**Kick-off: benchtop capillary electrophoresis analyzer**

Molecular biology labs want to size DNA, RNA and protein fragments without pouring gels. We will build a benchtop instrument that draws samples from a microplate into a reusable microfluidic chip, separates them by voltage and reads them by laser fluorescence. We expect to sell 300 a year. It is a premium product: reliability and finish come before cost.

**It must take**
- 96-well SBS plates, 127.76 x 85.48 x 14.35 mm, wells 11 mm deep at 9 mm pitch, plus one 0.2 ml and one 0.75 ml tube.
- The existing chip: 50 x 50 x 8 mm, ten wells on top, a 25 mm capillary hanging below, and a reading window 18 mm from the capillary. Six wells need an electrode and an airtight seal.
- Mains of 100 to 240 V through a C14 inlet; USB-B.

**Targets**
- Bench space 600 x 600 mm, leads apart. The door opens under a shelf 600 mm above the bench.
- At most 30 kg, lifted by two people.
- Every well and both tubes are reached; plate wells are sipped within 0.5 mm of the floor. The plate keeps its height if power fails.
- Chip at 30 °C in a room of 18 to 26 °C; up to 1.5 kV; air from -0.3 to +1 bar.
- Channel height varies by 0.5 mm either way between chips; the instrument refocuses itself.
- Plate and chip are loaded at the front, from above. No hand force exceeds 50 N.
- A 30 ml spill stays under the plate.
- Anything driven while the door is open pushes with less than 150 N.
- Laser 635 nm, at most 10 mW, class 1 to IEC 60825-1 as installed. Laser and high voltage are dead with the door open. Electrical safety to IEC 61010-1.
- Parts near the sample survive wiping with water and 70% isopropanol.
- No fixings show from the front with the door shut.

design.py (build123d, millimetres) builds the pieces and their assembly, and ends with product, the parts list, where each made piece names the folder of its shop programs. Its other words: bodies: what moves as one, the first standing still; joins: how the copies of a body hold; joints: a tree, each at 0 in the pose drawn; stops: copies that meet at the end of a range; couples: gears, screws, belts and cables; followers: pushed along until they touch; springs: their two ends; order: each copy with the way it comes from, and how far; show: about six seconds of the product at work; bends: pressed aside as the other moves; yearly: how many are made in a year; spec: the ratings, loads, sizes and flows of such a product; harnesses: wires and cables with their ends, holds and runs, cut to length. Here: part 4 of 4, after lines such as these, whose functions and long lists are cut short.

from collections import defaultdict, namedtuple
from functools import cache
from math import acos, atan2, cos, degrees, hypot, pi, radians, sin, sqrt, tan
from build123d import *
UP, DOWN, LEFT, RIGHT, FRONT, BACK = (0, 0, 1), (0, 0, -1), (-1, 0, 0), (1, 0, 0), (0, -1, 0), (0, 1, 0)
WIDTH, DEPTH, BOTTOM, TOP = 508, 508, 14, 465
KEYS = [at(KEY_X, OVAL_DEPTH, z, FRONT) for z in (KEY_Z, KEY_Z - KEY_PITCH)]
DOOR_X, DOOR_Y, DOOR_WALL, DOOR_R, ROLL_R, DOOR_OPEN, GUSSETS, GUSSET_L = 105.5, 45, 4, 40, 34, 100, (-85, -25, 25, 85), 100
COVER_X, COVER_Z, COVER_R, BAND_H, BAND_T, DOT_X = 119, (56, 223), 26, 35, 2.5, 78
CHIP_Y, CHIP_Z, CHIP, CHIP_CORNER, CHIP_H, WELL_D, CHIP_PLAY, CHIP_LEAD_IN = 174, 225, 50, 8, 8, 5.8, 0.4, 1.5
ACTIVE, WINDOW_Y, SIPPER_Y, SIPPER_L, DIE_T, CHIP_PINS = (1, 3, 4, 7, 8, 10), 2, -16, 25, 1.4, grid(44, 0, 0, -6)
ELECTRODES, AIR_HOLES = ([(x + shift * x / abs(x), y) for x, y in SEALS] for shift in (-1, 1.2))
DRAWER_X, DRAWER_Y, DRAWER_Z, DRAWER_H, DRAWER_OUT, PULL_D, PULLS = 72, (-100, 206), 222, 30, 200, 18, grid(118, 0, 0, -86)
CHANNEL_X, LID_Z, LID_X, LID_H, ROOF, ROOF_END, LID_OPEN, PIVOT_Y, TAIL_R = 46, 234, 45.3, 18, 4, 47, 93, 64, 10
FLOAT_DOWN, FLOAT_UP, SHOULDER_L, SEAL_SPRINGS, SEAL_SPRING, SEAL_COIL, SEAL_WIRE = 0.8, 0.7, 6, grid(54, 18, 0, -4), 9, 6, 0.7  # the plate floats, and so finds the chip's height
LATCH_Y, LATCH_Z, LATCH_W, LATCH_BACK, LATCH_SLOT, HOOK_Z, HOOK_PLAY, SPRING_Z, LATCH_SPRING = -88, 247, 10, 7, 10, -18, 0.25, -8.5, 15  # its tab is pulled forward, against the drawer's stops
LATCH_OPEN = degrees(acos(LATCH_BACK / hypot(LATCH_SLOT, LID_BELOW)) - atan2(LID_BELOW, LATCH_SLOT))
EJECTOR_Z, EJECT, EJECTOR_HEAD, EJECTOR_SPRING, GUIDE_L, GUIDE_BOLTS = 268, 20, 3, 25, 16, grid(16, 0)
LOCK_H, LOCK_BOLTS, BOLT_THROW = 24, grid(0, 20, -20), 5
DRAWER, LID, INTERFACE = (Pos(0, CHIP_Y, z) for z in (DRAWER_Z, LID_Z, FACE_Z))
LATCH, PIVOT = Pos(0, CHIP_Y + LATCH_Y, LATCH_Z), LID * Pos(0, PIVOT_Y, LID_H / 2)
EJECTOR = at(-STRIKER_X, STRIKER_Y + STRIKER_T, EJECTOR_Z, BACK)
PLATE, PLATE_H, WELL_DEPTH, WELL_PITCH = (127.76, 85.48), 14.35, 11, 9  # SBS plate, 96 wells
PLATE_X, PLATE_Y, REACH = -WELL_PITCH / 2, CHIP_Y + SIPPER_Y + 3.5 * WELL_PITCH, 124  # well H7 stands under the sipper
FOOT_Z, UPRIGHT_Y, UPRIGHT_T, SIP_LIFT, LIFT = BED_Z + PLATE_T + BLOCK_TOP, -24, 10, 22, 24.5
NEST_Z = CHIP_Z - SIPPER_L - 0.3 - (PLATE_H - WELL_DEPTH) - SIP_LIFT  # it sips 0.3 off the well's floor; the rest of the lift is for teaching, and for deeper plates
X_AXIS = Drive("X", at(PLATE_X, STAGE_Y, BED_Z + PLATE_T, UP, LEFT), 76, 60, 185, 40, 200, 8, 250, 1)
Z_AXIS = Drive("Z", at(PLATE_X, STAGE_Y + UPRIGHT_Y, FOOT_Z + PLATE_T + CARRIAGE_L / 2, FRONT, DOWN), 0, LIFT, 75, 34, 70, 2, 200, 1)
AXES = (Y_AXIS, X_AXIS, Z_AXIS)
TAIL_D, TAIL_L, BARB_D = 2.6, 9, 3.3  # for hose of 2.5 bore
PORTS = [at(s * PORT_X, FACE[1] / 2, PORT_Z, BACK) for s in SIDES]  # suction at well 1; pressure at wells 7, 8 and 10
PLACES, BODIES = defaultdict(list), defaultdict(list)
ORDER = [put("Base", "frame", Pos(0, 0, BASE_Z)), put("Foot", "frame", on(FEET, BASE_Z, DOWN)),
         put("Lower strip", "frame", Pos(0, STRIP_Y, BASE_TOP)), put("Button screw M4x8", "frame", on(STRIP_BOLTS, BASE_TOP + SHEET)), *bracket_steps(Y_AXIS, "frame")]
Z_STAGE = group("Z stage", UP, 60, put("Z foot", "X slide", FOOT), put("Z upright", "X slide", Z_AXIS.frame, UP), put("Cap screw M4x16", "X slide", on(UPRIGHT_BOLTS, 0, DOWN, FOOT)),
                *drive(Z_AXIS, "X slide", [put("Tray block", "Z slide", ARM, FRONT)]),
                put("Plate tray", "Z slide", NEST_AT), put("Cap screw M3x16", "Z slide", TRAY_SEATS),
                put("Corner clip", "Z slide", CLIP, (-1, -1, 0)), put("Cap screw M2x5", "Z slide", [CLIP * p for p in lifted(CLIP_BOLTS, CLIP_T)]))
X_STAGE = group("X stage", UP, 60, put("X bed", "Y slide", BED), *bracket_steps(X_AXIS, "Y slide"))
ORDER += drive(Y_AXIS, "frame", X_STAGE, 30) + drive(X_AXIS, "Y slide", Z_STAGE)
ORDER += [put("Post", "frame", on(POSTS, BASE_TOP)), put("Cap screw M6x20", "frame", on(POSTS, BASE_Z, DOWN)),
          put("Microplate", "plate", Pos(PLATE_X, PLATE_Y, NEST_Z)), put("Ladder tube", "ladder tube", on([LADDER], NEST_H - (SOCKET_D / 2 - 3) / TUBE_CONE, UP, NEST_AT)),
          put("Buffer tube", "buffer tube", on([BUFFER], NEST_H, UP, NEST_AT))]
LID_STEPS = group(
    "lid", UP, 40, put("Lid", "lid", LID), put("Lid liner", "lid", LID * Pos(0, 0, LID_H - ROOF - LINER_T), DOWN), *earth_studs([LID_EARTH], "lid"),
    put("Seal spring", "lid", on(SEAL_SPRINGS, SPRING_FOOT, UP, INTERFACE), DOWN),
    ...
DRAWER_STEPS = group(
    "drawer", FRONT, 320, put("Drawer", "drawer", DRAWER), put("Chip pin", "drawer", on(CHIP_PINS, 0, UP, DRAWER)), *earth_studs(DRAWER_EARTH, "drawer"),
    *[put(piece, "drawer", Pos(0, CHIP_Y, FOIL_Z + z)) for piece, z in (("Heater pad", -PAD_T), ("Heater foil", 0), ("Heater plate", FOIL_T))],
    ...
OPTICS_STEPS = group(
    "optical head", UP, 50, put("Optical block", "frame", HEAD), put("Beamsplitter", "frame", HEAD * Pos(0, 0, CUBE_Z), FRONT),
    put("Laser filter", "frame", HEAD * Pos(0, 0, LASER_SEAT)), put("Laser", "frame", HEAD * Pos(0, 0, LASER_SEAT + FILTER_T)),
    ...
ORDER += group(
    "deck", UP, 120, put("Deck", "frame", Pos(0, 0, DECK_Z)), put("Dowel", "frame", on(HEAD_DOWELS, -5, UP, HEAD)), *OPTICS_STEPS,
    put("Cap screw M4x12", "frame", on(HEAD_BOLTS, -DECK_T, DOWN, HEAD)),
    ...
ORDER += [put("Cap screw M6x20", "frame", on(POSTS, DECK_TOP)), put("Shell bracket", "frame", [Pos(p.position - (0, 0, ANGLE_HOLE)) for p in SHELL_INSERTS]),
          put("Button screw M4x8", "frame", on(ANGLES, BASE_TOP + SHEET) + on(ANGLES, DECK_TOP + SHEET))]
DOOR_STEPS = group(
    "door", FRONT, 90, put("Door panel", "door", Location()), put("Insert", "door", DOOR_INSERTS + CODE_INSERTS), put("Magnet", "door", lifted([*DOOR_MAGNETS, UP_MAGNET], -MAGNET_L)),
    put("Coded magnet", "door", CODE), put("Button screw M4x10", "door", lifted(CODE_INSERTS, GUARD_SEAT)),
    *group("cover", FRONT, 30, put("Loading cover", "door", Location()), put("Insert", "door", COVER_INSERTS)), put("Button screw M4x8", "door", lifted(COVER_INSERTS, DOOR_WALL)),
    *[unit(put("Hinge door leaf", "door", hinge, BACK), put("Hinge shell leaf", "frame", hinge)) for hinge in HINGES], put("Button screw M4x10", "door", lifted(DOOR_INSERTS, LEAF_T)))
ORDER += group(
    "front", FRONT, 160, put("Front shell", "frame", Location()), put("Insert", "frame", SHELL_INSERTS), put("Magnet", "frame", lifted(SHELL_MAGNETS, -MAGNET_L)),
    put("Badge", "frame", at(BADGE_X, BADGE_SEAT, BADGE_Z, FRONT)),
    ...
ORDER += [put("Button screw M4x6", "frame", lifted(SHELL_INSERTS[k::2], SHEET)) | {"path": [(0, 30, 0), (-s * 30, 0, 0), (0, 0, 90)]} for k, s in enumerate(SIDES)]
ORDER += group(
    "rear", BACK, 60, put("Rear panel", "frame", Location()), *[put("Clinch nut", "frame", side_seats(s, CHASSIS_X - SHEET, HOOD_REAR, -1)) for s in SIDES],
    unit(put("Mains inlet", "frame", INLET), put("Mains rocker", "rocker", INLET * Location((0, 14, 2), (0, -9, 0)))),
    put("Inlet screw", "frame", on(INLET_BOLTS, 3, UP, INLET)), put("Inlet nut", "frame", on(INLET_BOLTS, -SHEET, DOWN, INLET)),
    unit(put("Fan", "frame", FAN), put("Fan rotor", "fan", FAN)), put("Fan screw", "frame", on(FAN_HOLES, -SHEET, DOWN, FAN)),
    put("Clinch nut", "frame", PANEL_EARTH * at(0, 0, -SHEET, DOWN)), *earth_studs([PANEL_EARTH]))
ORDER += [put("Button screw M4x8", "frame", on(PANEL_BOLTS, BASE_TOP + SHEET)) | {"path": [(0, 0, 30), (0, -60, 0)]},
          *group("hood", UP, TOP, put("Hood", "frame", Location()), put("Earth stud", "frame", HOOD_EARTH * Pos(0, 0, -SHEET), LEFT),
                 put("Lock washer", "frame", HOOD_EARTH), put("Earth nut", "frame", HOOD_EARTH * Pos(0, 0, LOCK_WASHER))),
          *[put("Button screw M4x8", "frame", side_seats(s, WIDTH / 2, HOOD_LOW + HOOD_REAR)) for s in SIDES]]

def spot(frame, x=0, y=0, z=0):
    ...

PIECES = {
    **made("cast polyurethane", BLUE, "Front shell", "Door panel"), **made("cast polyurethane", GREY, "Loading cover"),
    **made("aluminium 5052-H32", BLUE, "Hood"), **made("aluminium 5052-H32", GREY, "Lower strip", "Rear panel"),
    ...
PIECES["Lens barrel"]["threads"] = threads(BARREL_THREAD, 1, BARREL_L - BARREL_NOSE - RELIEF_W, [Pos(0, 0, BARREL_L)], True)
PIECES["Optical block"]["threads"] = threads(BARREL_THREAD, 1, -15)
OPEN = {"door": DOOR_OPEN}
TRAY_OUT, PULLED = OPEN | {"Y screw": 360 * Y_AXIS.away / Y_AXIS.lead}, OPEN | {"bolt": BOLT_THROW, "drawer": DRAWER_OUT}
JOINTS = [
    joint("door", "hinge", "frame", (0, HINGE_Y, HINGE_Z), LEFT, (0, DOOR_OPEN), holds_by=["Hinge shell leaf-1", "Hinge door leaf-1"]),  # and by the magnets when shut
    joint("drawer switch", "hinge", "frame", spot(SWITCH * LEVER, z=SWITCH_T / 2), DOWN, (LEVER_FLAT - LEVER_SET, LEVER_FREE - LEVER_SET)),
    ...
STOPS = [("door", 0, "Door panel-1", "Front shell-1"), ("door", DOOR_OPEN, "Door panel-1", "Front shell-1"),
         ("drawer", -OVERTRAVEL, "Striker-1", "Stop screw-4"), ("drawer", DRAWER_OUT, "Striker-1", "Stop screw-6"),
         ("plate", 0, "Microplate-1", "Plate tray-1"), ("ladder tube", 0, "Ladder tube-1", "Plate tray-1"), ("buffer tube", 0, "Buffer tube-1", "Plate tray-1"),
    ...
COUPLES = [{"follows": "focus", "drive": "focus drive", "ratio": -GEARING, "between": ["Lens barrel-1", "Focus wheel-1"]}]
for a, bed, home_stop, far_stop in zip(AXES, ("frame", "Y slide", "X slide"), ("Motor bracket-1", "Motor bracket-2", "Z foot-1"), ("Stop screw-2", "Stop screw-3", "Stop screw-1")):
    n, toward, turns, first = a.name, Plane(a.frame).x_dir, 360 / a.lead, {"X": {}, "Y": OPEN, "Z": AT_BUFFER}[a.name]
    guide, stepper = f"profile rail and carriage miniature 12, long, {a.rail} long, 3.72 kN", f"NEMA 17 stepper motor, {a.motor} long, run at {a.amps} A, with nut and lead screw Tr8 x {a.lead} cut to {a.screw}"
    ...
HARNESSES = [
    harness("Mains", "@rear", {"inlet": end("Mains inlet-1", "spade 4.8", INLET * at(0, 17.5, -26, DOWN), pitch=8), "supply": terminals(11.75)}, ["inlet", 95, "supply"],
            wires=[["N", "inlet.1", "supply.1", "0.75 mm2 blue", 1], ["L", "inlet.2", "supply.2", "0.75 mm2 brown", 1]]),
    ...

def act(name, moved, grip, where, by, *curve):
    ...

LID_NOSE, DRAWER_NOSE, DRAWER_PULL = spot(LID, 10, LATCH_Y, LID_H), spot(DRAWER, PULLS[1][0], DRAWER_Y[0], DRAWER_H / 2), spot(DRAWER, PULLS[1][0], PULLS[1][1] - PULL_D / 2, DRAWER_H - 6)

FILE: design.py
ACTS = [
    act("door", "door", "Loading cover-1", (0, DOOR_WALL - BAND_T, COVER_Z[0] + 8), ["Magnet-1", "Magnet-2", "friction of the torque hinges", "weight"], (0, 35), (1, 19), (50, 22), (DOOR_OPEN, 22)),
    act("key press", "plate button", "Button-2", spot(KEYS[1], z=2.5), ["spring of the bought button"], (0, 2), (3, 4)),
    act("plate in nest", "plate", "Microplate-1", (PLATE_X, PLATE_Y - 40, NEST_Z + 9), [["Corner clip-1", "Microplate-1"]], (0, 2), (3, 2), (6, 0.45), (25, 0.45)),
    act("tube from hole", "buffer tube", "Buffer tube-1", spot(PLACES["Buffer tube"][0], z=7), ["weight"], (0, 0.01), (25, 0.01)),
    act("drawer", "drawer", "Drawer-1", DRAWER_PULL, ["Ejector spring-1", "grease of the ball slides", "spring of the bought plunger"],
        (0, -7), (EJECT, -3), (EJECT + 1, 1), (DRAWER_OUT - 7, 1), (DRAWER_OUT - 6, 19), (DRAWER_OUT - 4, 4), (DRAWER_OUT, 1)),
    act("lid latch", "latch", "Latch-1", spot(LATCH, 0, 0, 17), ["Latch spring-1", ["Latch-1", "Keeper-1"]], (0, 13), (6, 15), (7, 8), (LATCH_OPEN, 10)),
    act("raise the lid", "lid", "Lid-1", LID_NOSE, [["Wave washer-1", "Lid-1"], "weight"], (0, 4), (LID_OPEN, 1)),
    act("lift", "chip", "Chip carrier-1", (CHIP / 2, CHIP_Y, CHIP_Z + 3), ["weight"], (0, 0.13), (40, 0.13)),
    act("press the lid shut", "lid", "Lid-1", LID_NOSE, [*[f"Seal spring-{k + 1}" for k in range(4)], "snap of the latch"], (LID_OPEN, 1), (3, -1), (1, 6), (0, 33)),
    act("push the drawer home", "drawer", "Drawer-1", DRAWER_NOSE, ["Ejector spring-1", "bolt of the bought lock", "spring of the bought plunger"],
        (DRAWER_OUT, 19), (DRAWER_OUT - 2, 4), (DRAWER_OUT - 6, 1), (EJECT + 1, 1), (EJECT, 5), (0, 12)),
]
SIP = 360 * SIP_LIFT / Z_AXIS.lead

product = {
    "name": "Benchtop microfluidic electrophoresis analyzer", "yearly": 300, "pieces": PIECES, "bodies": BODIES, "order": ORDER, "joints": JOINTS, "couples": COUPLES, "harnesses": HARNESSES,
    "stops": [{"joint": name, "at": value, "between": pair} for name, value, *pair in STOPS],
    # The inserts are cast in, and the screws of stage, drawer, hinges and pump have thread locker
    "joins": [*[[f"Insert-{k + 1}", f"{host}-1", "overmould"] for k, host in enumerate(["Door panel"] * 6 + ["Loading cover"] * 4 + ["Front shell"] * 4)],
              *[[f"Magnet-{k + 1}", f"{host}-1", "glue"] for k, host in enumerate(["Door panel"] * 3 + ["Front shell"] * 2)],
              *[[f"Pin socket-{k + 1}", f"Electrode-{k + 1}", "press"] for k in range(len(ELECTRODES))],  # a push fit in spring fingers: the wetted plate unplugs from its board
              *[[f"{piece}-{k + 1}", f"{host}-1", how] for piece, host, how in (
                  ("Badge", "Front shell", "glue"), ("Lamp lens", "Front shell", "glue"), ("Status LED", "Lamp lens", "glue"), ("Clinch nut", "Rear panel", "press"),
                  ("Reed switch", "Front shell", "glue"), ("Hinge pin", "Drawer", "press"), ("Chip pin", "Drawer", "press"), ("Latch pin", "Lid", "press"), ("Dowel", "Deck", "press"),
                  ("Electrode", "Interface plate", "press"), ("Pin socket", "Electrode board", "solder"), ("O-ring", "Interface plate", "snap"), ("E-clip", "Ejector", "snap"),
                  ("Lid liner", "Lid", "glue"), ("Heater pad", "Drawer", "glue"), ("Heater foil", "Heater pad", "glue"), ("Heater plate", "Heater foil", "glue"),
                  ("Objective lens", "Lens barrel", "glue"), ("Air filter", "Pump", "snap"), ("Cable bush", "Deck", "snap"), ("Earth stud", "Hood", "press"))
                for k in range(len(PLACES[piece]))]],
    "followers": [{"joint": "ejector", "between": ["Ejector-1", "Striker-1"], "toward": 1}, {"joint": "detent", "between": ["Plunger ball-1", "Striker-1"], "toward": -1},
                  {"joint": "drawer switch", "between": ["Switch lever-1", "Striker-2"], "toward": 1}],
    "springs": [{"copy": "Ejector spring-1", "from": ["ejector", spot(EJECTOR, z=EJECTOR_HEAD)], "to": ["frame", spot(EJECTOR, z=EJECTOR_HEAD + EJECTOR_SPRING)]},
                {"copy": "Latch spring-1", "from": ["latch", spot(LATCH, 0, LATCH_BACK - 1, SPRING_Z)], "to": ["lid", spot(LATCH, 0, LATCH_BACK - 1 + LATCH_SPRING, SPRING_Z)]},
                *[{"copy": f"Seal spring-{k + 1}", "from": ["interface", spot(foot)], "to": ["lid", spot(foot, z=SEAL_SPRING)]} for k, foot in enumerate(PLACES["Seal spring"])]],
    "bends": [["Corner clip-1", "Microplate-1"]],
    "show": [{"move": move, "seconds": seconds} for move, seconds in (
        (OPEN, 0.8), ({"chip button": 3, "bolt": BOLT_THROW}, 0.2), (PULLED | {"chip button": 0}, 0.5), ({"latch": LATCH_OPEN}, 0.2),
        ({"lid": LID_OPEN, "interface": -FLOAT_DOWN}, 0.5), ({"lid": 0, "interface": 0}, 0.4),
        ({"latch": 0}, 0.1), ({"drawer": 0}, 0.5), ({"plate button": 3, "bolt": 0}, 0.2), (TRAY_OUT | {"plate button": 0}, 0.7), ({"Y screw": 0}, 0.7),
        ({"X screw": 360 * WELL_PITCH / X_AXIS.lead, "focus drive": 45}, 0.2), ({"Z screw": SIP}, 0.4), ({"door": 0}, 0.7))] + [{"light": True, "seconds": 0.5}],
    "spec": {
        "size": [WIDTH, DEPTH, TOP], "grams": 27000, "volts": 230, "watts": 100, "range_c": [18, 26], "bar": 1, "hot": {"Heater foil-1": 50}, "acts": ACTS,
        "mates": [["Plate tray-1", "SBS nest"], ["Plate tray-1", "tube 0.2 hole"], ["Ladder tube-1", "tube 0.2"], ["Microplate-1", "SBS plate"], ["Microplate-1", "wells 96"]],
        "wetted": ["Electrode-1", "O-ring-1", "Interface plate-1", "Chip carrier-1", "Chip die-1", "Chip sipper-1", "Microplate-1", "Ladder tube-1", "Buffer tube-1"],
        "meets": ["water", "ethanol"],
        "work": [{"drive": f"{a.name} screw", "by": "motor", "out": f"{a.name} slide", "travel": a.home + a.away, "newtons": 20, "rated": a.torque * a.amps} for a in AXES],
        "flows": [{"of": "air", "bar": 1, "bore": 0.8, "in": spot(INTERFACE * port, z=TAIL_L - 1), "out": spot(INTERFACE, *AIR_HOLES[ACTIVE.index(well)], -1)} for port, well in zip(PORTS, (1, 7))],
        "loads": [{"on": "Drawer-1", "newtons": 50, "way": DOWN, "at": spot(DRAWER, 0, 0, DRAWER_H)}],
    },
}
